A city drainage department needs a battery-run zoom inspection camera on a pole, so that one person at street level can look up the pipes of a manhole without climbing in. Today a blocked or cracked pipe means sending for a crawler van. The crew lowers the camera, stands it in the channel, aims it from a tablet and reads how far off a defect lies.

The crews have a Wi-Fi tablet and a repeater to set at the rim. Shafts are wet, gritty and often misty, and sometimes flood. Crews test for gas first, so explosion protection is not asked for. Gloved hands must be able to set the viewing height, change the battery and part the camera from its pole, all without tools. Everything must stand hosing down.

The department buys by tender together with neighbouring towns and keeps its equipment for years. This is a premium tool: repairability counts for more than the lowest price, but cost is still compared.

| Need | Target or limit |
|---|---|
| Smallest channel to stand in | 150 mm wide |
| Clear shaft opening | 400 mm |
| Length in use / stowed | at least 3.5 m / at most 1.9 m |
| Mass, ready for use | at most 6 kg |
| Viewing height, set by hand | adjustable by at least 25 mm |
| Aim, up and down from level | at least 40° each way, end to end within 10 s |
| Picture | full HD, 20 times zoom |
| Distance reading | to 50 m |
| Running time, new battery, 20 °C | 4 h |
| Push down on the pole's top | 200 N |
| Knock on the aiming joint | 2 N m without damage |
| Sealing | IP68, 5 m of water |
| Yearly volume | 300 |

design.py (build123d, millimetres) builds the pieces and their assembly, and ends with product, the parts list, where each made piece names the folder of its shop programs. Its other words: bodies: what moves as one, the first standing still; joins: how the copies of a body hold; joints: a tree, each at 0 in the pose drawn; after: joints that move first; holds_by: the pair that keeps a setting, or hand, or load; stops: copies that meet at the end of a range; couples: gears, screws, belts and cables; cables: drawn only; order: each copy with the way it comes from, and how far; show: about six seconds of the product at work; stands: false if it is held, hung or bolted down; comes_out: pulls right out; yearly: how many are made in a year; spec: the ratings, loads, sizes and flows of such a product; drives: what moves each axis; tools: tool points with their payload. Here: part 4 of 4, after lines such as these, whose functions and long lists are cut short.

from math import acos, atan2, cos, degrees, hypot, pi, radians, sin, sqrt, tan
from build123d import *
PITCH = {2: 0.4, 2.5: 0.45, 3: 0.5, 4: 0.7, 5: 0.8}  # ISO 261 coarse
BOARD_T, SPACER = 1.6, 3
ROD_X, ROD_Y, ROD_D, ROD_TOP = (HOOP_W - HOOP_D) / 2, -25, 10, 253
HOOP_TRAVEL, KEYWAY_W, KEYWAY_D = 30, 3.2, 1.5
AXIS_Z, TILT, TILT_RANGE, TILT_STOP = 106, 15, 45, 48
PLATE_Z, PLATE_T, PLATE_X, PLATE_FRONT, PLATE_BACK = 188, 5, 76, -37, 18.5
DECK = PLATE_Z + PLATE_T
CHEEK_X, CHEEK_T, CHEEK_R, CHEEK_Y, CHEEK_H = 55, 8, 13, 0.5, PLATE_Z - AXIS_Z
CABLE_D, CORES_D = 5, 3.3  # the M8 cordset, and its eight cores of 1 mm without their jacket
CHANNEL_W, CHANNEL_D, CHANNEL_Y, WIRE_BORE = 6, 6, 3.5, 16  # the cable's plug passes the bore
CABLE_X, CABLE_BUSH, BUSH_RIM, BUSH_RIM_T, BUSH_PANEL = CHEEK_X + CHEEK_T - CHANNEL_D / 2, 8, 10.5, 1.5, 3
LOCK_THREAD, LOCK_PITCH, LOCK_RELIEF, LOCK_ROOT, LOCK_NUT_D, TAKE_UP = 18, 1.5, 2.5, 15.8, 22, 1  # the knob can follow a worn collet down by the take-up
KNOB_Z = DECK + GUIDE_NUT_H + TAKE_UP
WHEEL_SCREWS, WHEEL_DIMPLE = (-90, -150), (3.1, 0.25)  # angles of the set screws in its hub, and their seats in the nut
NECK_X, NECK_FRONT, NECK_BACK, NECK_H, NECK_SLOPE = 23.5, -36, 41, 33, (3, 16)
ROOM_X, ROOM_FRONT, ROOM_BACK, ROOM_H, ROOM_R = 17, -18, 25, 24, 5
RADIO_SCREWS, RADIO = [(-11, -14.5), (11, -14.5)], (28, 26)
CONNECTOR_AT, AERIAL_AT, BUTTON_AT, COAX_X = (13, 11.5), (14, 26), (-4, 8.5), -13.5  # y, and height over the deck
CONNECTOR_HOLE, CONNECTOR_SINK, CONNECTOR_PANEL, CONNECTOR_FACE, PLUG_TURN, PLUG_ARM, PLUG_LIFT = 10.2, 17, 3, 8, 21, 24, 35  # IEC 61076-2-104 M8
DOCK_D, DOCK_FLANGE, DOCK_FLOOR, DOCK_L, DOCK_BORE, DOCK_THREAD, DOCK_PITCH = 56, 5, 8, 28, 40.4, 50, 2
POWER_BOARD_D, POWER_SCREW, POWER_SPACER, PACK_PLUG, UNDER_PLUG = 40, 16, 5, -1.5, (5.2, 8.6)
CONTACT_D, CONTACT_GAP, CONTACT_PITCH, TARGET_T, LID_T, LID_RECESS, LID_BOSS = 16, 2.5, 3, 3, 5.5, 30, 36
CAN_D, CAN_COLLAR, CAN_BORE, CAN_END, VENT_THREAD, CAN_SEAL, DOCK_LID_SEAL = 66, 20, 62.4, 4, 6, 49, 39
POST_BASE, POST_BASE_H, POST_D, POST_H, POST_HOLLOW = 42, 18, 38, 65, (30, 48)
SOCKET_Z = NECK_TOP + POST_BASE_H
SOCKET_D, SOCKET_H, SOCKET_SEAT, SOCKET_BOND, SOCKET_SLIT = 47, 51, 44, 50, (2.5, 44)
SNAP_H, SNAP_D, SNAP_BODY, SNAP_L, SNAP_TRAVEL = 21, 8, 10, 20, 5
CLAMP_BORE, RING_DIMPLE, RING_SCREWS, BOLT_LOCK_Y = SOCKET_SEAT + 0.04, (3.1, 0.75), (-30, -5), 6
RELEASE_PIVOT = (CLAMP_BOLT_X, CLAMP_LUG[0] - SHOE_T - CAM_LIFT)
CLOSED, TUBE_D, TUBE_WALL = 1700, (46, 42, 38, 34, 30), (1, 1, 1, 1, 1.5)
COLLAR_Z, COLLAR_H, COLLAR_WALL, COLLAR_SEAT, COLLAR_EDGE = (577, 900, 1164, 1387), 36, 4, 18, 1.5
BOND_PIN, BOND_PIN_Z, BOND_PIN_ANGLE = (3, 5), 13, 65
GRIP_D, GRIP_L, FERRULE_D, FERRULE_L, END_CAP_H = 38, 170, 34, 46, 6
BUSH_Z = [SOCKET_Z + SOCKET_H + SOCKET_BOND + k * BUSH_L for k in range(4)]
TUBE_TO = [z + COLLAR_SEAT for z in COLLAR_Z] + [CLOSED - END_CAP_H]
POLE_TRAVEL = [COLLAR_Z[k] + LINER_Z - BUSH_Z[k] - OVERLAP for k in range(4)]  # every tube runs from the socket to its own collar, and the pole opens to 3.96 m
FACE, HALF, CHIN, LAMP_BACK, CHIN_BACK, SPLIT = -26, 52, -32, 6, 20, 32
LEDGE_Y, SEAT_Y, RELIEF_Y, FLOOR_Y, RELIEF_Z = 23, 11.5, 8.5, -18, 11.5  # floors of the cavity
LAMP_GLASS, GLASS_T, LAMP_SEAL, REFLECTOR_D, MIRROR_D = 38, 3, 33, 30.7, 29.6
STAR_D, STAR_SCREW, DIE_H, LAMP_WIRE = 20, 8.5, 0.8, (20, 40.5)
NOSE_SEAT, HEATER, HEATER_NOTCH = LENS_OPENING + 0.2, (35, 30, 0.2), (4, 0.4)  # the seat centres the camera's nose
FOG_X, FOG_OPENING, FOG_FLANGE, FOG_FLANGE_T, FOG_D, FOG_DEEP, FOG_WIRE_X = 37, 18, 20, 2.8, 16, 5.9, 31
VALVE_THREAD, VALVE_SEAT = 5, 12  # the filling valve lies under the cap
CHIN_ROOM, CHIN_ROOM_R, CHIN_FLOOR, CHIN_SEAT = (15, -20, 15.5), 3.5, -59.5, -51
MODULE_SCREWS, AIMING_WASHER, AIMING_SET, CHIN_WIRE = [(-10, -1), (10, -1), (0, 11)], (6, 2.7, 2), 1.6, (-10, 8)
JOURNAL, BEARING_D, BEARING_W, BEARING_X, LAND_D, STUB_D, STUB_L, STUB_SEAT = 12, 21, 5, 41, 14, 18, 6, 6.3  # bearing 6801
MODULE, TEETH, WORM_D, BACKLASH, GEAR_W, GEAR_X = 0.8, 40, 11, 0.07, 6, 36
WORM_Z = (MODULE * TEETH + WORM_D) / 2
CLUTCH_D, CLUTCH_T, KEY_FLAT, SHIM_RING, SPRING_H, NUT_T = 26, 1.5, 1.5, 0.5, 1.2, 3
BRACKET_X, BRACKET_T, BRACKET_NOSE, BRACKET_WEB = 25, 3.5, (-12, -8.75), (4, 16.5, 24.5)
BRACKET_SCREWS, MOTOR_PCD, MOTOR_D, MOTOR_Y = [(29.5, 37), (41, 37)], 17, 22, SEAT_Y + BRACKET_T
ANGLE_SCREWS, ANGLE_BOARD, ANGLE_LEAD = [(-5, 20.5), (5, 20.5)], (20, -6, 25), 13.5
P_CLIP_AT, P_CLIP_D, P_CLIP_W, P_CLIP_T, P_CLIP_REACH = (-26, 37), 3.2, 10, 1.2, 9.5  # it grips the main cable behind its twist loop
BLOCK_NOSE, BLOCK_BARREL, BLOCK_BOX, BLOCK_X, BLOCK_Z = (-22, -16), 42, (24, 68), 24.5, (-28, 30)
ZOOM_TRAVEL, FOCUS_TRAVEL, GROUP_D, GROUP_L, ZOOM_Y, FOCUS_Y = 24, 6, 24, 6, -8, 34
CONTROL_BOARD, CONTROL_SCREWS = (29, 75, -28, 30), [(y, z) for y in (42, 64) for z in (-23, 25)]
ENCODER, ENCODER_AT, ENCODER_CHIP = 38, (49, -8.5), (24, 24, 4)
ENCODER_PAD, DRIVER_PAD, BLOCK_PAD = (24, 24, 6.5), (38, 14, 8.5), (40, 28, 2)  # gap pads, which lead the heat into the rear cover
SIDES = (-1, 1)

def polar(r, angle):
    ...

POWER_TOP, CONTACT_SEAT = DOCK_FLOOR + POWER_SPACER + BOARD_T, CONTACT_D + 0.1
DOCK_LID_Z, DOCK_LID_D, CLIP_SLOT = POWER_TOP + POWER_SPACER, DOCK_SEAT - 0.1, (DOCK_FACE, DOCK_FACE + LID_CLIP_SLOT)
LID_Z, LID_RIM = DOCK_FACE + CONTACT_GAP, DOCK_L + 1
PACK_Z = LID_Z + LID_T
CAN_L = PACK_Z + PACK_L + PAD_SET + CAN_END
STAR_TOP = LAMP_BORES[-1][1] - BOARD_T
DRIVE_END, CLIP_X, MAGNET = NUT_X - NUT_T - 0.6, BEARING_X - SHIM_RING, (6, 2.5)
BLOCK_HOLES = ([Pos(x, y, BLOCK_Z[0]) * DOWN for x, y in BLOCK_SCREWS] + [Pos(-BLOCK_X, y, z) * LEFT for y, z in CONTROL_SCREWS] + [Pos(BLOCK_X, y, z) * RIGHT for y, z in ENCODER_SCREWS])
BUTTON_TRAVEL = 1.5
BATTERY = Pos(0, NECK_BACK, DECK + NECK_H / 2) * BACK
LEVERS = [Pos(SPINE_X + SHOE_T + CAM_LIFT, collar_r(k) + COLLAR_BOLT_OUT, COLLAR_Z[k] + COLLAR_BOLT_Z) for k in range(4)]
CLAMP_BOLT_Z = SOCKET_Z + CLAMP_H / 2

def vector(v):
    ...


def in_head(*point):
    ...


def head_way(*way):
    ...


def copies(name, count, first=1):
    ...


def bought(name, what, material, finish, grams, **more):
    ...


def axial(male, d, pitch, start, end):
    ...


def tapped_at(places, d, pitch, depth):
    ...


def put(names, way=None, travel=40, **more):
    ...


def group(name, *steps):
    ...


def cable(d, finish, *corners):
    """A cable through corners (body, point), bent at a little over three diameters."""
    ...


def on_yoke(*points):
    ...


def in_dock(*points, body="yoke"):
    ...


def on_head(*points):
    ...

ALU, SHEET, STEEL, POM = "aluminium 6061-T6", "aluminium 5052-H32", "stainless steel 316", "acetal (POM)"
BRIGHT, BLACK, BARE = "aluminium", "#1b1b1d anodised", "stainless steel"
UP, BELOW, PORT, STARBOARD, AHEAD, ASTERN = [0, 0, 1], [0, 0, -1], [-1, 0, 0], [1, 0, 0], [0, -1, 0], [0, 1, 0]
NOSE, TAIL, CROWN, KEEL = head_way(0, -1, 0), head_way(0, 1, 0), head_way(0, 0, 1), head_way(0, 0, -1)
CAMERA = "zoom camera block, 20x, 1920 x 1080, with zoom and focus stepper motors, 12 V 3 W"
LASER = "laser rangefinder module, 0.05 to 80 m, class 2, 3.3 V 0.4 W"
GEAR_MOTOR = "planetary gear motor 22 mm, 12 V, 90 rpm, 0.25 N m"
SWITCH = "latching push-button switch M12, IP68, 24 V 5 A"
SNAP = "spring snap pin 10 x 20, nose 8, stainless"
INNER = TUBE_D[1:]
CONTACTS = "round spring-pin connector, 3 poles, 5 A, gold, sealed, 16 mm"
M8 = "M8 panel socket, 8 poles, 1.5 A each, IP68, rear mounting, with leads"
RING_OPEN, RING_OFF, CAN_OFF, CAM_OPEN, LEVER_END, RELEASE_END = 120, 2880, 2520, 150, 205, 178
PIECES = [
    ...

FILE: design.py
    bought("Worm washer", "shim ring 4 x 8 x 0.5, steel, DIN 988", "steel", "steel", 0.15),  # picked in steps of 0.1, so that the worm floats 0.1 at most
    bought("Circlip", "shaft circlip DIN 471 12 x 1, groove 11.5 x 1.1", "spring steel", "blackened steel", 0.5, flexible=True),
    bought("Rod clip", "shaft circlip DIN 471 10 x 1, groove 9.6 x 1.1, stainless", "stainless spring steel 301", "blackened steel", 0.43, flexible=True),
    bought("Dock lid clip", "bore circlip DIN 472 42 x 1.75, groove 44.5 x 1.85, stainless", "stainless spring steel 301", BARE, 5.7, flexible=True),
    bought("Buffer shim", "shim ring 10 x 16 x 1, stainless, DIN 988", STEEL, "blackened steel", 0.95), bought("Aiming washer", "rubber washer 2.7 x 6 x 2, 70 Shore A", "rubber NBR", "black rubber", 0.05),
    bought("Cable clip", "nylon P-clip 3.2 mm, 10 wide, M4, black", "PA6", "black plastic", 0.5, flexible=True),
    *[bought(name, "thermal gap pad {} x {} x {}, 3 W/m K, one side tacky, one with a slip film".format(*size), "silicone", "grey rubber", round(size[0] * size[1] * size[2] * 0.0029, 1))
      for name, size in (("Encoder pad", ENCODER_PAD), ("Driver pad", DRIVER_PAD), ("Block pad", BLOCK_PAD))],
    bought("Fill valve", "screw-in filling valve M5 with seal, non-return, 10 bar", "brass", "nickel", 1.2, threads=axial(True, VALVE_THREAD, PITCH[VALVE_THREAD], -6, 0)),
    bought("Window heater", "self-adhesive polyimide ring heater 35 x 30, 12 V 2 W, self-limiting PTC, with flat tail", "polyimide", "black plastic", 0.2),
    bought("Clutch spring", "disc spring 25 x 12.2 x 0.9, 1.6 high when free, 700 N as fitted", "spring steel", "blackened steel", 2.64),
    bought("Clutch nut", "slotted round panel nut M12x1, 16 wide, 3 thick, brass", "brass", "brass", 2.42, threads=axial(False, JOURNAL, 1, 0, NUT_T)),
    bought("Worm bush", "flanged plain bush 4 x 5.5 x 4, flange 9.5, plastic", POM, "grey plastic", 0.1), bought("Potting", "polyurethane potting resin", "resin", "black plastic", 0.3),
    bought("Tilt motor", GEAR_MOTOR, "zinc steel", "grey zinc steel", 48),
    bought("Gearbox", GEAR_MOTOR, "steel and zinc", "steel", 32.5, threads=tapped_at([Pos(*polar(MOTOR_PCD / 2, 45 + 90 * k)) for k in range(4)], 2.5, 0.45, 4)), bought("Motor shaft", GEAR_MOTOR, "steel", "steel", 2),
    bought("Zoom block", CAMERA, "PC", "black plastic", 215, threads=tapped_at(BLOCK_HOLES, 2, 0.4, 4.5)), bought("Front lens", CAMERA, "glass", "#10141c plastic", 4), bought("Zoom group", CAMERA, "glass", "black plastic", 6),
    bought("Focus group", CAMERA, "glass", "black plastic", 6), bought("Video encoder", "H.264 network video encoder module 38 x 38, 12 V 2 W", "FR4", "green plastic", 12),
    bought("Rangefinder", LASER, "PC", "black plastic", 10), bought("Rangefinder lens", LASER, "glass", "#10141c plastic", 0.6), bought("Laser filter", LASER, "glass", "#1846c8 plastic", 0.1),
    bought("White LED", "white power LED 6 V 10 W on a 20 mm aluminium star", "aluminium", "#f0e6a0 plastic", 1.5), bought("Yellow LED", "yellow power LED 2.4 V 3 W on a 16 mm aluminium board", "aluminium", "#ece8c8 plastic", 1),
    bought("Fog lens", "flanged LED collimator lens 16 mm, 15 degrees", "PC", "clear", 1.8), bought("Lamp window", "toughened glass disc 38 x 3, thickness to 0.1", "glass", "clear", 8.5),
    bought("Lens window", "anti-reflection coated glass disc 45 x 3, thickness to 0.1", "glass", "clear", 12), bought("Rangefinder window", "filter glass 33 x 22 x 2", "glass", "clear", 3.6),
    bought("Desiccant", "self-adhesive silica gel pad 30 x 7 x 5", "silica gel", "white plastic", 1),
    bought("Radio", "Wi-Fi bridge module 28 x 26, 2.4 GHz, with analogue input, 5 V 1.5 W", "FR4", "blue plastic", 5),
    bought("Aerial socket", "SMA bulkhead jack M6x0.75, sealed", "brass", "brass", 3, threads=axial(True, 6, 0.75, -6, 0) + axial(True, 6.35, 0.706, 4.5, 9)),
    bought("Aerial", "swivel stub aerial 2.4 GHz, SMA", "TPE", "black plastic", 5, threads=axial(False, 6.35, 0.706, 0, 4.5)),
    bought("Head connector", M8, "brass", "nickel", 7, threads=axial(True, 10, 0.75, 0, CONNECTOR_FACE) + axial(False, 8, 1, 2, CONNECTOR_FACE)),
    bought("Connector nut", M8, "brass", "nickel", 1, threads=axial(False, 10, 0.75, 0, 2.5)),
    bought("Cable plug", "M8 angled plug, 8 poles, 1.5 A each, IP68, moulded on its PUR cable of 5 mm, 8 x 0.14 mm2", "TPU", "black plastic", 8, threads=axial(True, 8, 1, 2.5, CONNECTOR_FACE)),
    bought("Cable bush", "slit rubber grommet for an 8 mm hole, bore 5.4, 3 mm panel", "rubber EPDM", "black rubber", 0.3),
    bought("Spring contacts", CONTACTS + ", pin half", "PBT-GF30", "black plastic", 2), bought("Ring contacts", CONTACTS + ", ring half", "PBT-GF30", "brass", 1.5),
    bought("Battery vent", "pressure relief vent M6x0.75, IP68, its membrane bursts outward at 2 bar", STEEL, BARE, 2.2, threads=axial(True, VENT_THREAD, 0.75, -CAN_END, 0)),
    bought("Power switch", SWITCH, STEEL, BARE, 9, threads=axial(True, 12, 0.75, -12, 0)), bought("Power button", SWITCH, STEEL, BARE, 1),
    bought("Battery", "lithium-ion pack 4S2P 18650, 14.4 V 6.7 Ah, with protection board and thermistor", "lithium-ion cells", "blue plastic", 400),
    bought("Snap pin", SNAP, STEEL, BARE, 6), bought("Snap button", SNAP, STEEL, "blackened steel", 4),
]

HEAD_PIECES = {"Head body": 1, "Rear cover": 1, "Cover seal": 1, "Cover screw": 8, "Cover dowel": 2, "Desiccant": 1, "Purge cap": 1, "Purge seal": 1, "White LED": 2, "LED screw": 4, "Reflector": 2, "Lamp seal": 2,
               "Lamp window": 2, "Bezel": 2, "Bezel screw": 12, "Yellow LED": 2, "Fog seal": 2, "Fog lens": 2, "Lens seal": 1, "Lens window": 1, "Lens cushion": 1, "Lens surround": 1, "Surround screw": 8,
               "Rangefinder housing": 1, "Housing seal": 1, "Housing screw": 4, "Housing dowel": 2, "Aiming washer": 3, "Rangefinder": 1, "Rangefinder lens": 1, "Laser filter": 1, "Rangefinder screw": 3, "Window gasket": 2,
               "Rangefinder window": 1, "Rangefinder plate": 1, "Plate screw": 4, "Cartridge": 2, "Cartridge seal": 2, "Rotary seal": 4, "Bearing outer ring": 2, "Motor bracket": 1, "Bracket screw": 2,
               "Tilt motor": 1, "Gearbox": 1, "Motor screw": 2, "Worm bush": 1, "Worm washer": 1, "Angle board": 1, "Angle board screw": 2, "Zoom block": 1, "Front lens": 1, "Baffle": 1, "Camera tray": 1, "Block screw": 4,
               "Tray screw": 2, "Control board": 1, "Control board spacer": 4, "Control board screw": 4, "Video encoder": 1, "Encoder spacer": 4, "Encoder screw": 4,
               "Lamp cushion": 2, "Window heater": 1, "Fill valve": 1, "Bracket dowel": 2, "Cable clip": 1, "Clip screw": 1, "Encoder pad": 1, "Driver pad": 1, "Block pad": 1}
YOKE_PIECES = {"Top plate": 1, "Rod guide": 2, "Rod stop screw": 2, "Guide nut": 2, "Keeper screw": 2, "Lock seal": 2, "Collet": 2, "Service plug": 1, "Service seal": 1, "Drive cheek": 1, "Wire cheek": 1, "Wire cover": 1, "Wire cover screw": 4,
               "Cheek screw": 4, "Trunnion screw": 2, "Stop pin": 1, "Neck": 1, "Neck seal": 1, "Neck screw": 4, "Radio": 1, "Radio spacer": 2, "Radio screw": 2, "Aerial socket": 1, "Aerial": 1, "Cable bush": 1,
               "Power switch": 1, "Dock": 1, "Dock seal": 1, "Dock screw": 2, "Power board": 1, "Power board spacer": 2, "Power board screw": 2, "Dock lid": 1, "Dock lid clip": 1, "Dock lid seal": 1, "Spring contacts": 1, "Can seal": 1,
               "Post": 1, "Post seal": 1, "Post screw": 4, "Snap pin": 1, "Head connector": 1, "Connector nut": 1, "Cable plug": 1, "Guide liner": 2, "Liner screw": 4, "Bearing inner ring": 2,
               "Bearing shim": 2, "Wire trunnion": 1, "Circlip": 1, "Potting": 1, "Drive trunnion": 1, "Clutch plate": 2, "Worm wheel": 1, "Clutch spring": 1, "Clutch nut": 1, "Angle magnet": 1}
SECTIONS = [f"section {k}" for k in range(1, 6)]


def pins_in(k):
    """The bond pins in the foot and in the top of tube k."""
    return copies("Bond pin", 2, 4 * k - 1 if k else 1), copies("Bond pin", 2, 4 * k + 5) if k < 4 else []


def with_tube(k):
    """The copies that move with tube k."""
    d = TUBE_D[k]
    foot = [f"Bush {d}-1", f"Stop sleeve {d}-1"] if k else ["Socket-1", "Clamp ring-1", *copies("Ring screw", 2), *copies("Ring lock screw", 3), "Release barrel-1", "Release bolt-1", "Cam shoe-5"]
    if k < 4:
        top = [f"Collar {d}-1", f"Collar liner {INNER[k]}-1", *copies("Collar screw", 2, 2 * k + 1), *[f"{name}-{k + 1}" for name in ("Collar barrel", "Collar bolt", "Cam shoe", "Drag pad", "Drag screw")]]
    else:
        top = ["Ferrule-1", "Grip-1", "End cap-1"]
    return [f"Tube {d}-1", *foot, *top, *sum(pins_in(k), [])]


def knob_copies(k):
    return [f"Collet nut-{k}", f"Lock wheel-{k}", f"Ring lever-{k}", *copies("Wheel screw", 2, 2 * k - 1)]


def level(angle):
    return vector((*polar(1, angle), 0))


def cartridge_steps(k, out, inward):
    return [put(f"Cartridge-{k}"), put(f"Cartridge seal-{k}", inward, 15), put(copies("Rotary seal", 2, 2 * k - 1), out, 10), put([f"Bearing outer ring-{k}", f"Bearing inner ring-{k}"], inward, 10)]


def knob_steps(k):
    screws = [put(screw, level(a), 8) for screw, a in zip(copies("Wheel screw", 2, 2 * k - 1), WHEEL_SCREWS)]
    return [group(f"knob {k}", put(f"Collet nut-{k}"), put(f"Ring lever-{k}", UP, 20), put(f"Lock wheel-{k}", BELOW, 15), *screws), put(f"@knob {k}", UP, 30)]


def pole_steps(k):
    """The collar is bonded and pinned, and dressed flush inside, while its tube is still empty."""
    d, inner, sides = TUBE_D[k], TUBE_D[k + 1], [level(s * BOND_PIN_ANGLE - 90) for s in SIDES]
    return [put(f"Collar {d}-1", UP, COLLAR_SEAT + 5), *[put(pin, way, 8) for pin, way in zip(pins_in(k)[1], sides)],
            group(f"tube {inner}", put(f"Tube {inner}-1"), put(f"Bush {inner}-1", BELOW, 20), *[put(pin, way, 8) for pin, way in zip(pins_in(k + 1)[0], (PORT, STARBOARD))], put(f"Stop sleeve {inner}-1", UP, CLOSED)),
            put(f"@tube {inner}", UP, COLLAR_Z[k] + COLLAR_H - BUSH_Z[k] + 5),
            group(f"liner {inner}", put(f"Collar liner {inner}-1"), put(f"Drag pad-{k + 1}", AHEAD, 10)), put(f"@liner {inner}", UP, TUBE_TO[k + 1] - COLLAR_Z[k]),
            *[put(screw, way, 8) for screw, way in zip(copies("Collar screw", 2, 2 * k + 1), sides)], put(f"Drag screw-{k + 1}", AHEAD, 10), put(f"Collar bolt-{k + 1}", PORT, 40), put(f"Cam shoe-{k + 1}", STARBOARD, 20),
            group(f"lever {d}", put(f"Collar lever-{k + 1}"), put(f"Collar barrel-{k + 1}", ASTERN, 14)), put(f"@lever {d}", STARBOARD, 20)]


# The cables are no steps of the order
# The main cable is potted in the trunnion and gets its board plug on the bench; its M8 plug passes the cheek's bore, and it is laid sideways into channel and slot, so the head comes off whole
# The lamps' leads come crimped in their plug and are soldered to the LEDs from the front; the head's leads are plugged with the camera 25 mm out, the neck's with the power board before the dock
# The clutch nut is set through the empty left port, until the wheel slips at 2 N m
# The laser is aimed by its three screws, on a fixture that has the housing's two dowels
ORDER = [
    group("head",
          put("Head body-1"), put(copies("Cover dowel", 2), TAIL, 10), put("Fill valve-1", CROWN, 25), put("Purge seal-1", CROWN, 15), put("Purge cap-1", CROWN, 20),
          put(copies("White LED", 2), NOSE, 25), put(copies("LED screw", 4), NOSE, 30), put(copies("Reflector", 2), NOSE, 25), put(copies("Lamp seal", 2), NOSE, 10), put(copies("Lamp window", 2), NOSE, 10),
          put(copies("Lamp cushion", 2), NOSE, 10), put(copies("Bezel", 2), NOSE, 10), put(copies("Bezel screw", 12), NOSE, 10), put(copies("Yellow LED", 2), NOSE, 10), put(copies("Fog seal", 2), NOSE, 10), put(copies("Fog lens", 2), NOSE, 10),
          put("Lens seal-1", NOSE, 10), group("window", put("Lens window-1"), put("Window heater-1", TAIL, 5)), put("@window", NOSE, 10),
          put("Lens cushion-1", NOSE, 10), put("Lens surround-1", NOSE, 10), put(copies("Surround screw", 8), NOSE, 12),
          group("rangefinder",
                put("Rangefinder housing-1"), put(copies("Aiming washer", 3), CROWN, 30), put(["Rangefinder-1", "Rangefinder lens-1", "Laser filter-1"], CROWN, 30), put(copies("Rangefinder screw", 3), CROWN, 35),
                put("Window gasket-1", NOSE, 10), put("Rangefinder window-1", NOSE, 10), put("Window gasket-2", NOSE, 10), put("Rangefinder plate-1", NOSE, 10), put(copies("Plate screw", 4), NOSE, 12),
                put("Housing seal-1", CROWN, 10)),
          put(copies("Housing dowel", 2), KEEL, 10), put("@rangefinder", KEEL, 20), put(copies("Housing screw", 4), KEEL, 40),
          group("drive pivot", *cartridge_steps(2, STARBOARD, PORT), put("Drive trunnion-1", STARBOARD, 30), put("Angle magnet-1", PORT, 10), put("Bearing shim-2", PORT, 20)),
          put("@drive pivot", STARBOARD, 30),
          *[put(name, path=[[-20, 0, 0], head_way(0, 60, 0)]) for name in ("Clutch plate-1", "Worm wheel-1", "Clutch plate-2", "Clutch spring-1")], put("Clutch nut-1", PORT, 2 * HALF),
          group("wire pivot", *cartridge_steps(1, PORT, STARBOARD), put("Wire trunnion-1", PORT, 25), put("Bearing shim-1", STARBOARD, 10), put("Circlip-1", STARBOARD, 10), put("Potting-1", in_place="poured")),
          put("@wire pivot", PORT, 20), put("Cable clip-1", TAIL, 30), put("Clip screw-1", TAIL, 35),
          group("tilt drive",
                put("Motor bracket-1"), put("Worm bush-1", TAIL, 5), put("Worm washer-1", NOSE, 5), put("Worm-1", STARBOARD, 20), put("Worm journal-1", NOSE, 15), put(["Gearbox-1", "Tilt motor-1", "Motor shaft-1"], TAIL, 15),
                put(copies("Motor screw", 2), NOSE, 10), put("Worm screw-1", CROWN, 10), put("Angle board-1", PORT, 10), put(copies("Angle board screw", 2), PORT, 10)),
          put("@tilt drive", path=[head_way(0, 0, 1.8), head_way(0, 60, 0)]), put(copies("Bracket dowel", 2), TAIL, 65), put(copies("Bracket screw", 2), TAIL, 65), put("Baffle-1", TAIL, 65),
          group("camera",
                put(["Zoom block-1", "Front lens-1", "Zoom group-1", "Focus group-1"]), put("Camera tray-1", KEEL, 15), put(copies("Block screw", 4), KEEL, 10),
                put(copies("Control board spacer", 4), PORT, 10), put("Control board-1", PORT, 10), put(copies("Control board screw", 4), PORT, 12),
                put(copies("Encoder spacer", 4), STARBOARD, 10), put("Video encoder-1", STARBOARD, 10), put(copies("Encoder screw", 4), STARBOARD, 12)),
          put("@camera", TAIL, 100), put(copies("Tray screw", 2), TAIL, 60), put("Cover seal-1", TAIL, 50),
          group("cover", put("Rear cover-1"), put("Desiccant-1", NOSE, 10), put("Encoder pad-1", PORT, 10), put("Driver pad-1", STARBOARD, 10), put("Block pad-1", KEEL, 10)),
          put("@cover", TAIL, 50), put(copies("Cover screw", 8), TAIL, 55)),
    group("neck",
          put("Neck-1"), put("Post seal-1", UP, 10), put("Post-1", UP, 10), put(copies("Post screw", 4), BELOW, 45), put(["Snap pin-1", "Snap button-1"], AHEAD, 25),
          put("Head connector-1", path=[[10, 0, 0], [0, 0, -30]]), put("Connector nut-1", PORT, 12),
          put("Aerial socket-1", PORT, 10), put("Aerial-1", PORT, 10), put(copies("Radio spacer", 2), BELOW, 28), put("Radio-1", BELOW, 28), put(copies("Radio screw", 2), BELOW, 32),
          put(["Power switch-1", "Power button-1"], STARBOARD, 25), put("Dock seal-1", ASTERN, 12), put("Dock-1", ASTERN, 12), put(copies("Dock screw", 2), ASTERN, 35),
          put(copies("Power board spacer", 2), ASTERN, 25), put("Power board-1", ASTERN, 20), put(copies("Power board screw", 2), ASTERN, 25),
          group("dock lid", put("Dock lid-1"), put("Spring contacts-1", ASTERN, 10), put("Dock lid seal-1", AHEAD, 10)), put("@dock lid", ASTERN, 12), put("Dock lid clip-1", ASTERN, 10),
          put("Can seal-1", ASTERN, 25), put("Neck seal-1", BELOW, 15)),
    put("Top plate-1"), put("@neck", UP, 20), put(copies("Neck screw", 4), BELOW, 20), put("Service seal-1", BELOW, 10), put("Service plug-1", BELOW, 10),
    put(copies("Rod guide", 2), BELOW, 35), put(copies("Keeper screw", 2), BELOW, 15), put(copies("Guide nut", 2), UP, 30), put(copies("Guide liner", 2), BELOW, 35),
    put(copies("Liner screw", 2), AHEAD, 10), put(copies("Liner screw", 2, 3), PORT, 10),
    group("yoke",
          put("@head"), put("Wire cheek-1", PORT, 10), group("drive cheek", put("Drive cheek-1"), put("Stop pin-1", PORT, 12)), put("@drive cheek", STARBOARD, 10), put(copies("Trunnion screw", 2), ASTERN, 20)),
    put("@yoke", BELOW, 20), put(copies("Cheek screw", 4), UP, 20), put("Cable bush-1", UP, 10), put("Cable plug-1", PORT, 8), put("Wire cover-1", path=[[0, 0, -4], [-10, 0, 0]]), put(copies("Wire cover screw", 4), PORT, 10),
    put(copies("Lock seal", 2), UP, 20), put(copies("Collet", 2), UP, 15), *knob_steps(1), *knob_steps(2),
    group("foot", put("Hoop-1"), put(copies("Knuckle", 2), head_way(0, 0, 1), 20), put(copies("Hoop screw", 2), head_way(0, 1, 0), 10), put(copies("Rod", 2), UP, 20), put("Rod pin-1", PORT, 15), put("Rod pin-2", STARBOARD, 15),
          put(copies("Rod clip", 2), UP, 80), put(copies("Buffer shim", 2), UP, 80), put(copies("Buffer", 2), UP, 80)),
    put("@foot", BELOW, 200), put(copies("Rod stop screw", 2), STARBOARD, 12),
    group("battery",
          put("Battery can-1"), group("battery lid", put("Battery lid-1"), put("Ring contacts-1", AHEAD, 10), put("Battery-1", ASTERN, 10)), put("@battery lid", ASTERN, CAN_L),
          group("battery cap", put("Battery cap-1"), put("Battery vent-1", ASTERN, 10), put("Battery pad-1", AHEAD, 10)), put("@battery cap", ASTERN, 10)),
    put("@battery", ASTERN, DOCK_L),
    group("pole",
          put("Socket-1"), put("Clamp ring-1", BELOW, 20), *[put(f"Ring screw-{k}", level(a), 10) for k, a in enumerate(RING_SCREWS, 1)],
          put("Release bolt-1", ASTERN, 50), put("Cam shoe-5", AHEAD, 20), group("release", put("Release lever-1"), put("Release barrel-1", UP, 15)),
          put("@release", AHEAD, 30), put(copies("Ring lock screw", 3), BELOW, 10), put("Tube 46-1", UP, SOCKET_BOND + 5), put(pins_in(0)[0], ASTERN, 8), *[step for k in range(4) for step in pole_steps(k)],
          put("Ferrule-1", UP, GRIP_L + FERRULE_L + 5), put("Grip-1", UP, GRIP_L + 5), put("End cap-1", UP, 20)),
    put("@pole", UP, 55, aside={"Snap button-1": [0, SNAP_TRAVEL, 0]}),
]

# Where the leads meet the boards: on the control board (x, y, z of the head), and in the neck
PLUG_X, PLUG_Y, REAR_Y = -BLOCK_X - SPACER - BOARD_T - 2, CONTROL_BOARD[0] + 0.5, BLOCK_BOX[1] + 3.6
PLUG_Z = {"main": 20.5, "angle": 7.4, "lamps": -2.7, "laser": -13, "heater": -19.9, "motor": 16, "encoder": -8}
LAMP_PINS = [PLUG_Z["lamps"] + 1.7 * (1.5 - k) for k in range(4)]

POWER_Z, TRUNNION_END, CONNECTOR_Z = DECK + NECK_H / 2, 2.5 - CLIP_X, DECK + CONNECTOR_AT[1]
CORES_Z, MOUTH_Y, BIGHT_Y, BIGHT_Z = DOCK_FLOOR + POWER_SPACER - 1.2, UNDER_PLUG[1] - 3, ROOM_BACK - 3, DECK + 2  # the leads' slack hangs in the neck's room
STAR_Y, FOG_Y, RADIO_EDGE, RADIO_Z = FACE + STAR_TOP, FACE + FOG_DEEP - BOARD_T, RADIO_SCREWS[0][1] + RADIO[1] - 2.5, DECK + ROOM_H - SPACER - BOARD_T / 2
PLUG_AXIS, CABLE_Z, CABLE_BOW = -ROOM_X - PLUG_TURN, DECK + 14, (6.6, 32)  # the cable bows out into the cover's boss, to bend into the trunnion
PLUG_RUN = [(PLUG_AXIS, CONNECTOR_AT[0] + y, CONNECTOR_Z + z) for y, z in (polar(PLUG_ARM, PLUG_LIFT), polar(PLUG_ARM + 11, PLUG_LIFT))]
U_TURN = [(-39, 66, DECK + 34), (-50, 59, DECK - 3), (-58, 25, CABLE_Z)]
CLIP_Y, CLIP_Z = SEAT_Y + P_CLIP_T + P_CLIP_D / 2, P_CLIP_AT[1] - P_CLIP_REACH
TWIST_LOOP = [(-27.5, 0, 0), (-26, 5, 21), (-36, -16.5, 23), (-37, -14, -16.5), (-38, 16, -16.5), (-41.3, CLIP_Y, CLIP_Z)]  # 130 mm of loose cores, once round the tilt axis
HEATER_TAIL = 0.2 - HEATER_NOTCH[1] - NOSE_SEAT / 2

CABLES = [
    cable(CABLE_D, "black rubber", *on_yoke(*PLUG_RUN, *U_TURN, (-CABLE_X, CHANNEL_Y, CABLE_Z), (-CABLE_X, CHANNEL_Y, PLATE_Z - 1), (-CABLE_X, CHANNEL_Y * CABLE_BOW[1] / CHEEK_H, AXIS_Z + CABLE_BOW[1]),
                                            (-CABLE_X - CABLE_BOW[0], 0, AXIS_Z), (TRUNNION_END, 0, AXIS_Z))),
    cable(CORES_D, "black rubber", *on_yoke((TRUNNION_END, 0, AXIS_Z)),
          *on_head(*TWIST_LOOP, (-8, CLIP_Y, CLIP_Z), (-8, -6.5, 28), (PLUG_X, -6.5, 28), (PLUG_X, 12, PLUG_Z["main"]), (PLUG_X, PLUG_Y, PLUG_Z["main"]))),
    cable(1, "black rubber", *on_yoke((7 - ROOM_X, CONNECTOR_AT[0], CONNECTOR_Z), (-2.5, CONNECTOR_AT[0], CONNECTOR_Z), (-2.5, CONNECTOR_AT[0], BIGHT_Z), (-2.5, BIGHT_Y, BIGHT_Z), (-2.5, BIGHT_Y, POWER_Z - 0.5)),
          *in_dock((-2.5, 0.5, CORES_Z), (-2.5, MOUTH_Y, CORES_Z))),  # the connector's eight leads, side by side
    *[cable(1.1, "red rubber", *in_dock((UNDER_PLUG[0] + s * 0.75, -MOUTH_Y, CORES_Z), (3 + s * 0.65, 1, CORES_Z)),
            *on_yoke(*[(3 + s * 0.65, y, z) for y, z in ((BIGHT_Y, POWER_Z - 1), (BIGHT_Y, BIGHT_Z), (13, BIGHT_Z), (7, DECK + BUTTON_AT[1] + s * 2.5), (BUTTON_AT[0] + 1.1, DECK + BUTTON_AT[1] + s * 2.5))])) for s in SIDES],
    cable(0.8, "grey rubber", *in_dock((-UNDER_PLUG[0], -MOUTH_Y, CORES_Z), (-UNDER_PLUG[0], -1, CORES_Z)),
          *on_yoke(*[(-UNDER_PLUG[0], y, z) for y, z in ((BIGHT_Y, POWER_Z + 1), (BIGHT_Y, BIGHT_Z), (16, BIGHT_Z), (16, RADIO_Z), (RADIO_EDGE, RADIO_Z))])),  # the radio's seven leads
    *[cable(1.1, finish, *in_dock((PACK_PLUG + 3, s * 0.75, POWER_TOP + 1.2), (14, s * 0.75, DOCK_LID_Z - 1.2), (14, s * 11, DOCK_LID_Z - 1), (x, s * 11, DOCK_LID_Z - 0.55), (x, 0, DOCK_LID_Z - 0.55)))
      for s, x, finish in ((-1, 0, "red rubber"), (1, 2 * CONTACT_PITCH, "black rubber"))],
    *[cable(1.1, finish, *in_dock((-12, s * 6, PACK_Z - 0.55), (x, s * 6, PACK_Z - 1.2), (x, 0, LID_Z + TARGET_T + 0.55), body="battery")) for s, x, finish in ((-1, 0, "red rubber"), (1, 2 * CONTACT_PITCH, "black rubber"))],
    cable(0.6, "white rubber", *in_dock((-12, 0, PACK_Z - 0.3), (-CONTACT_PITCH, 0, LID_Z + TARGET_T + 0.3), body="battery")),  # the thermistor's, for the charger
    cable(1.1, "black rubber", *on_yoke((6 - NECK_X, AERIAL_AT[0], DECK + AERIAL_AT[1]), (COAX_X, AERIAL_AT[0], DECK + AERIAL_AT[1]), (COAX_X, AERIAL_AT[0], RADIO_Z - 1.2), (COAX_X, RADIO_EDGE, RADIO_Z - 1.2))),
    cable(1.6, "red rubber", *on_head((GEAR_X - 7.2, REAR_Y, WORM_Z), (10, REAR_Y, WORM_Z), (-10, REAR_Y, PLUG_Z["motor"]), (-BLOCK_X + 1.2, REAR_Y, PLUG_Z["motor"]))),
    cable(1.6, "grey rubber", *on_head((BRACKET_X - BOARD_T, 1.8, ANGLE_LEAD), (20, 1.8, ANGLE_LEAD + 2), (10, -9, 23), (-10, -9, 23), (-23, -2, 12), (-25, 17, 8), (PLUG_X, 22, PLUG_Z["angle"]), (PLUG_X, PLUG_Y, PLUG_Z["angle"]))),
    *[cable(1.6, "white rubber", *on_head((s * LAMP_WIRE[0], STAR_Y, LAMP_WIRE[1]), (s * LAMP_WIRE[0], y, LAMP_WIRE[1]), (x, y, LAMP_WIRE[1]), (x, y, pin), (PLUG_X, y, pin), (PLUG_X, PLUG_Y, pin)))
      for s, x, y, pin in ((-1, -41.2, 19, LAMP_PINS[0]), (1, -41.2, 21.5, LAMP_PINS[1]))],
    cable(1.2, "yellow rubber", *on_head((-FOG_WIRE_X, FOG_Y, 0), (-FOG_WIRE_X, -14.5, 0), (-23.5, -14.5, -3), (-23.5, -14.5, -16), (-26, 19, -16), (-24, 19, LAMP_PINS[2]), (PLUG_X, 22, LAMP_PINS[2]), (PLUG_X, PLUG_Y, LAMP_PINS[2]))),
    cable(1.2, "yellow rubber", *on_head((FOG_WIRE_X, FOG_Y, 0), (FOG_WIRE_X, -13.5, 0), (24, -14.5, 9), (11, -14.5, 22), (-11, -14.5, 22), (-24, -10, 8), (-24, -8, -9), (-26, 12, -9), (PLUG_X + 2, 18, -9), (PLUG_X, 24, LAMP_PINS[3]),
                                         (PLUG_X, PLUG_Y, LAMP_PINS[3]))),
    cable(1.6, "grey rubber", *on_head((CHIN_WIRE[0] + 1, CHIN_WIRE[1] - 1, CHIN_FLOOR + AIMING_SET + 5.5), (*CHIN_WIRE, -40), (*CHIN_WIRE, -23), (-12, -11, -22), (-21, -11, -12.5), (-22, 14, -12.5), (PLUG_X, 22, PLUG_Z["laser"]),
                                       (PLUG_X, PLUG_Y, PLUG_Z["laser"]))),
    *[cable(0.3, "orange plastic", *on_head((d, FACE + 0.3, 1.5 - HEATER[0] / 2), (d, FACE + 0.3, HEATER_TAIL), (d, FLOOR_Y + 1, HEATER_TAIL), (d, FLOOR_Y + 1, d - 25), (14, 0, d - 25), (-14, 20, d - 24), (-22, 21, d - 18),
                                            (PLUG_X, 22, d - 18), (PLUG_X, 26, PLUG_Z["heater"] + d), (PLUG_X, PLUG_Y, PLUG_Z["heater"] + d))) for d in (-0.5, 0.5)],
    cable(1.6, "blue rubber", *on_head((-BLOCK_X + 1.2, REAR_Y, PLUG_Z["encoder"]), (10, REAR_Y + 1.5, PLUG_Z["encoder"]), (BLOCK_X + SPACER + 0.8, REAR_Y + 1.5, PLUG_Z["encoder"]),
                                       (BLOCK_X + SPACER + 0.8, ENCODER_AT[0] + ENCODER / 2, PLUG_Z["encoder"]))),
    cable(0.3, "white plastic", *on_head((10, BLOCK_BOX[1], -18), (10, REAR_Y, -18), (BLOCK_X + SPACER + 0.8, REAR_Y, -18), (BLOCK_X + SPACER + 0.8, ENCODER_AT[0] + ENCODER / 2, -18))),
]

product = {
    "name": "Pole-mounted manhole zoom camera",
    "yearly": 300,
    "pieces": {name: piece for entry in PIECES for name, piece in entry.items()},
    # The worm wheel counts with the yoke, though over 2 N m it slips between its plates
    "bodies": {
        "hoop": ["Hoop-1", *copies("Knuckle", 2), *copies("Hoop screw", 2), *copies("Rod", 2), *copies("Rod pin", 2), *copies("Rod clip", 2), *copies("Buffer shim", 2), *copies("Buffer", 2)],
        "yoke": [c for name, count in YOKE_PIECES.items() for c in copies(name, count)],
        "head": [c for name, count in HEAD_PIECES.items() for c in copies(name, count)],
        "battery": ["Battery can-1", "Battery-1", "Battery pad-1", "Battery lid-1", "Ring contacts-1", "Battery cap-1", "Battery vent-1"],
        "worm": ["Worm-1", "Worm screw-1", "Worm journal-1", "Motor shaft-1"], "zoom group": ["Zoom group-1"], "focus group": ["Focus group-1"],
        "left knob": knob_copies(1), "right knob": knob_copies(2), "release lever": ["Release lever-1"], "button": ["Power button-1"], "snap button": ["Snap button-1"],
        **{SECTIONS[k]: with_tube(k) for k in range(5)}, **{f"lever {k}": [f"Collar lever-{k}"] for k in range(1, 5)},
    },
    # Screws, cartridges and the clutch nut get thread locker, which has no join of its own; the bearings' inner rings slide on and are held end to end
    "joins": [
        *[[f"Rod pin-{k}", f"Knuckle-{k}", "press"] for k in (1, 2)], *[[f"{name} dowel-{k}", "Head body-1", "press"] for name in ("Cover", "Bracket", "Housing") for k in (1, 2)], ["Stop pin-1", "Drive cheek-1", "press"],
        *[[f"Bearing outer ring-{k}", f"Cartridge-{k}", "press"] for k in (1, 2)],
        ["Worm bush-1", "Motor bracket-1", "press"], ["Cable bush-1", "Top plate-1", "snap"], ["Circlip-1", "Wire trunnion-1", "snap"], ["Dock lid clip-1", "Dock-1", "snap"],
        *[[f"Collet nut-{k}", f"Ring lever-{k}", "press"] for k in (1, 2)],
        *[[f"Rod-{k}", f"Knuckle-{k}", "glue"] for k in (1, 2)], ["Worm journal-1", "Worm-1", "glue"], ["Snap pin-1", "Post-1", "glue"],
        *[[f"Knuckle-{k}", "Hoop-1", "glue"] for k in (1, 2)],  # the resin fills the gap and keeps the hoop dry inside
        *[[f"Rod clip-{k}", f"Rod-{k}", "snap"] for k in (1, 2)], *[[f"Buffer-{k}", f"Rod-{k}", "press"] for k in (1, 2)],
        ["Battery lid-1", "Battery can-1", "glue"], ["Battery cap-1", "Battery can-1", "glue"], ["Battery-1", "Battery lid-1", "glue"], ["Ring contacts-1", "Battery lid-1", "glue"], ["Spring contacts-1", "Dock lid-1", "glue"],
        ["Window heater-1", "Lens window-1", "glue"], *[[f"{name} pad-1", "Rear cover-1", "glue"] for name in ("Encoder", "Driver", "Block")],
        *[[pin, seat, "glue"] for k, d in enumerate(TUBE_D) for pins, seat in zip(pins_in(k), (f"Bush {d}-1" if k else "Socket-1", f"Collar {d}-1")) for pin in pins],
        ["Front lens-1", "Zoom block-1", "glue"],  # it comes fixed in the bought camera block
        ["Angle magnet-1", "Drive trunnion-1", "glue"], ["Potting-1", "Wire trunnion-1", "glue"], ["Desiccant-1", "Rear cover-1", "glue"], ["Battery pad-1", "Battery cap-1", "glue"],
        *[[f"Yellow LED-{k}", "Head body-1", "glue"] for k in (1, 2)], ["Clamp ring-1", "Socket-1", "clamp"], ["Tube 46-1", "Socket-1", "glue"],
        *[[f"Collar {d}-1", f"Tube {d}-1", "glue"] for d in TUBE_D[:4]], *[[f"{name} {d}-1", f"Tube {d}-1", "glue"] for d in INNER for name in ("Bush", "Stop sleeve")],
        *[[name, "Tube 30-1", "glue"] for name in ("Ferrule-1", "Grip-1", "End cap-1")],
    ],
    # Pan is the whole camera turned by hand on the hoop's foot, and has no joint; the round tubes also turn once their collars are open
    # A knob's thread and cones are greased, the rod is not; 2.5 N m on the wheels holds over 600 N on wet rods, and a finger in the rings over 270 N
    # A drag screw presses its rubber pad on the tube; it is set to 60 N or more, wet, which is more than hangs on it, so that an opened section doesn't run out by itself
    "joints": [
        {"name": "height", "type": "slide", "on": "hoop", "moves": "yoke", "at": [0, ROD_Y, PLATE_Z], "axis": UP, "range": [0, HOOP_TRAVEL], "after": {"left lock": RING_OPEN, "right lock": RING_OPEN}, "holds_by": ["Collet-1", "Rod-1"]},
        {"name": "tilt", "type": "hinge", "on": "yoke", "moves": "head", "at": [0, 0, AXIS_Z], "axis": STARBOARD, "range": [-TILT_RANGE - TILT, TILT_RANGE - TILT]},
        {"name": "worm", "type": "hinge", "on": "head", "moves": "worm", "at": in_head(GEAR_X, 0, WORM_Z), "axis": TAIL},
        {"name": "zoom", "type": "slide", "on": "head", "moves": "zoom group", "at": in_head(0, ZOOM_Y, 0), "axis": TAIL, "range": [0, ZOOM_TRAVEL]},
        {"name": "focus", "type": "slide", "on": "head", "moves": "focus group", "at": in_head(0, FOCUS_Y, 0), "axis": TAIL, "range": [0, FOCUS_TRAVEL]},
        *[{"name": f"{side} lock", "type": "screw", "on": "yoke", "moves": f"{side} knob", "at": [s * ROD_X, ROD_Y, KNOB_Z], "axis": UP, "pitch": LOCK_PITCH, "range": [0, RING_OFF], "comes_out": True}
          for side, s in zip(("left", "right"), SIDES)],
        {"name": "battery", "type": "screw", "on": "yoke", "moves": "battery", "at": vector(BATTERY.position), "axis": ASTERN, "pitch": DOCK_PITCH, "range": [0, CAN_OFF], "comes_out": True,
         "holds_by": ["Battery can-1", "Can seal-1"]},  # thread and seal are greased
        {"name": "coupling", "type": "slide", "on": "yoke", "moves": SECTIONS[0], "at": [0, 0, SOCKET_Z], "axis": UP, "range": [0, POST_H - POST_BASE_H + 3], "comes_out": True,
         "after": {"release": CAM_OPEN, "snap": SNAP_TRAVEL}, "holds_by": ["Socket-1", "Snap button-1"]},  # the clamp ring also squeezes the socket on the post
        *[{"name": f"pole {k + 1}", "type": "slide", "on": SECTIONS[k], "moves": SECTIONS[k + 1], "at": [0, 0, COLLAR_Z[k]], "axis": UP, "range": [0, POLE_TRAVEL[k]], "after": {f"collar lock {k + 1}": CAM_OPEN},
           "holds_by": [f"Collar liner {INNER[k]}-1", f"Tube {INNER[k]}-1"]} for k in range(4)],
        *[{"name": f"collar lock {k + 1}", "type": "hinge", "on": SECTIONS[k], "moves": f"lever {k + 1}", "at": vector(LEVERS[k].position), "axis": AHEAD, "range": [0, LEVER_END],
           "holds_by": [f"Collar lever-{k + 1}", f"Cam shoe-{k + 1}"]} for k in range(4)],
        {"name": "release", "type": "hinge", "on": SECTIONS[0], "moves": "release lever", "at": vector((*RELEASE_PIVOT, CLAMP_BOLT_Z)), "axis": BELOW, "range": [0, RELEASE_END], "holds_by": ["Release lever-1", "Cam shoe-5"]},
        {"name": "power", "type": "slide", "on": "yoke", "moves": "button", "at": [NECK_X, BUTTON_AT[0], DECK + BUTTON_AT[1]], "axis": PORT, "range": [0, BUTTON_TRAVEL], "holds_by": ["Power button-1", "Power switch-1"]},  # it latches inside the switch
        {"name": "snap", "type": "slide", "on": "yoke", "moves": "snap button", "at": [0, -POST_D / 2, SOCKET_Z + SNAP_H], "axis": ASTERN, "range": [0, SNAP_TRAVEL], "holds_by": ["Snap button-1", "Snap pin-1"]},
        # The snap button keeps no setting: the spring inside its pin drives it out again
    ],
    "stops": [
        {"joint": "height", "at": 0, "between": ["Rod guide-1", "Buffer-1"]}, {"joint": "height", "at": HOOP_TRAVEL, "between": ["Rod stop screw-1", "Rod-1"]},
        {"joint": "battery", "at": 0, "between": ["Battery can-1", "Dock-1"]},
        *[{"joint": f"pole {k + 1}", "at": 0, "between": [f"Bush {d}-1", f"Bush {TUBE_D[k]}-1" if k else "Socket-1"]} for k, d in enumerate(INNER)],
        *[{"joint": f"pole {k + 1}", "at": POLE_TRAVEL[k], "between": [f"Stop sleeve {d}-1", f"Collar liner {d}-1"]} for k, d in enumerate(INNER)],
        *[{"joint": f"collar lock {k + 1}", "at": 0, "between": [f"Collar lever-{k + 1}", f"Collar {TUBE_D[k]}-1"]} for k in range(4)],
        {"joint": "coupling", "at": 0, "between": ["Socket-1", "Post-1"]}, {"joint": "release", "at": 0, "between": ["Release lever-1", "Clamp ring-1"]},
    ],
    "couples": [{"follows": "worm", "drive": "tilt", "ratio": -TEETH, "between": ["Worm-1", "Worm wheel-1"]}],
    "drives": [
        {"joint": "tilt", "by": ["Gearbox-1", "Motor shaft-1"], "rated": 1.5, "peak": 2, "speed": 13.5, "brake": False},  # the clutch slips at the peak
        {"joint": "zoom", "by": ["Zoom block-1", "Zoom group-1"], "rated": 0.5, "peak": 1, "speed": 6, "brake": False},
        {"joint": "focus", "by": ["Zoom block-1", "Focus group-1"], "rated": 0.5, "peak": 1, "speed": 6, "brake": False},
    ],
    "tools": [{"on": "Lens window-1", "at": in_head(0, FACE - GLASS_T, 0), "payload_kg": 0}],
    # Supply: the 14.4 V 6.7 Ah battery feeds the power board (5 A fuse, surge diode) through two spring contacts and the power switch; 22 W with the white lamps full on, so 4.4 h; 35 W at most.
    # It is charged off the camera, through the same rings; the charger reads its thermistor on the third. The radio reads its voltage for the tablet's gauge.
    # 12 V 3 A, from the power board through the M8 connector (two poles each way) and the main cable to the control board:
    #   tilt motor, 0.45 A rated and 1 A at its limit: DRV8871 bridge, red lead; the worm locks itself, so there is no brake
    #   white lamps, 6 V 1 A each: one AP63200 each, white leads; yellow lamps in series, 1 A: a third AP63200, yellow leads
    #   window heater, 0.17 A, off while the motor runs: AO3400A, orange tail
    #   video encoder and zoom block with its two stepper motors, 0.45 A: blue lead, then the flat cable
    # 5 V 1 A, from the power board: radio, grey lead; its two network pairs cross the power board, the main cable, the control board and the blue lead to the encoder
    # 3.3 V 0.5 A, from the control board: microcontroller, accelerometer, angle sensor (I2C, grey lead), rangefinder (serial, grey lead)
    # No stop button: the power switch cuts every rail, and the firmware stops motor and laser when the link is lost.
    "cables": CABLES,
    "order": ORDER,
    "show": [
        {"light": True, "seconds": 0.5}, {"move": {"left lock": RING_OPEN, "right lock": RING_OPEN}, "seconds": 0.4}, {"move": {"height": 25}, "seconds": 0.6}, {"move": {"left lock": 0, "right lock": 0}, "seconds": 0.4},
        {"move": {"tilt": -55}, "seconds": 1.2}, {"move": {"tilt": 25}, "seconds": 1.5}, {"move": {"tilt": -TILT, "zoom": ZOOM_TRAVEL, "focus": 4}, "seconds": 1},
        {"move": {f"collar lock {k}": CAM_OPEN for k in range(1, 5)}, "seconds": 0.4}, {"move": {f"pole {k + 1}": POLE_TRAVEL[k] for k in range(4)}, "seconds": 1.5},
        {"move": {f"collar lock {k}": 0 for k in range(1, 5)}, "seconds": 0.4},
    ],
    "stands": False,
    "spec": {"grams": 5400,
             "size": [None, None, CLOSED], "volts": 14.4, "watts": 22, "ip": 68, "run_hours": 4, "hot": {"Window heater-1": 35},
             "loads": [{"on": "End cap-1", "newtons": 200, "way": BELOW}, {"joint": "tilt", "newton_metres": 2}]},
}
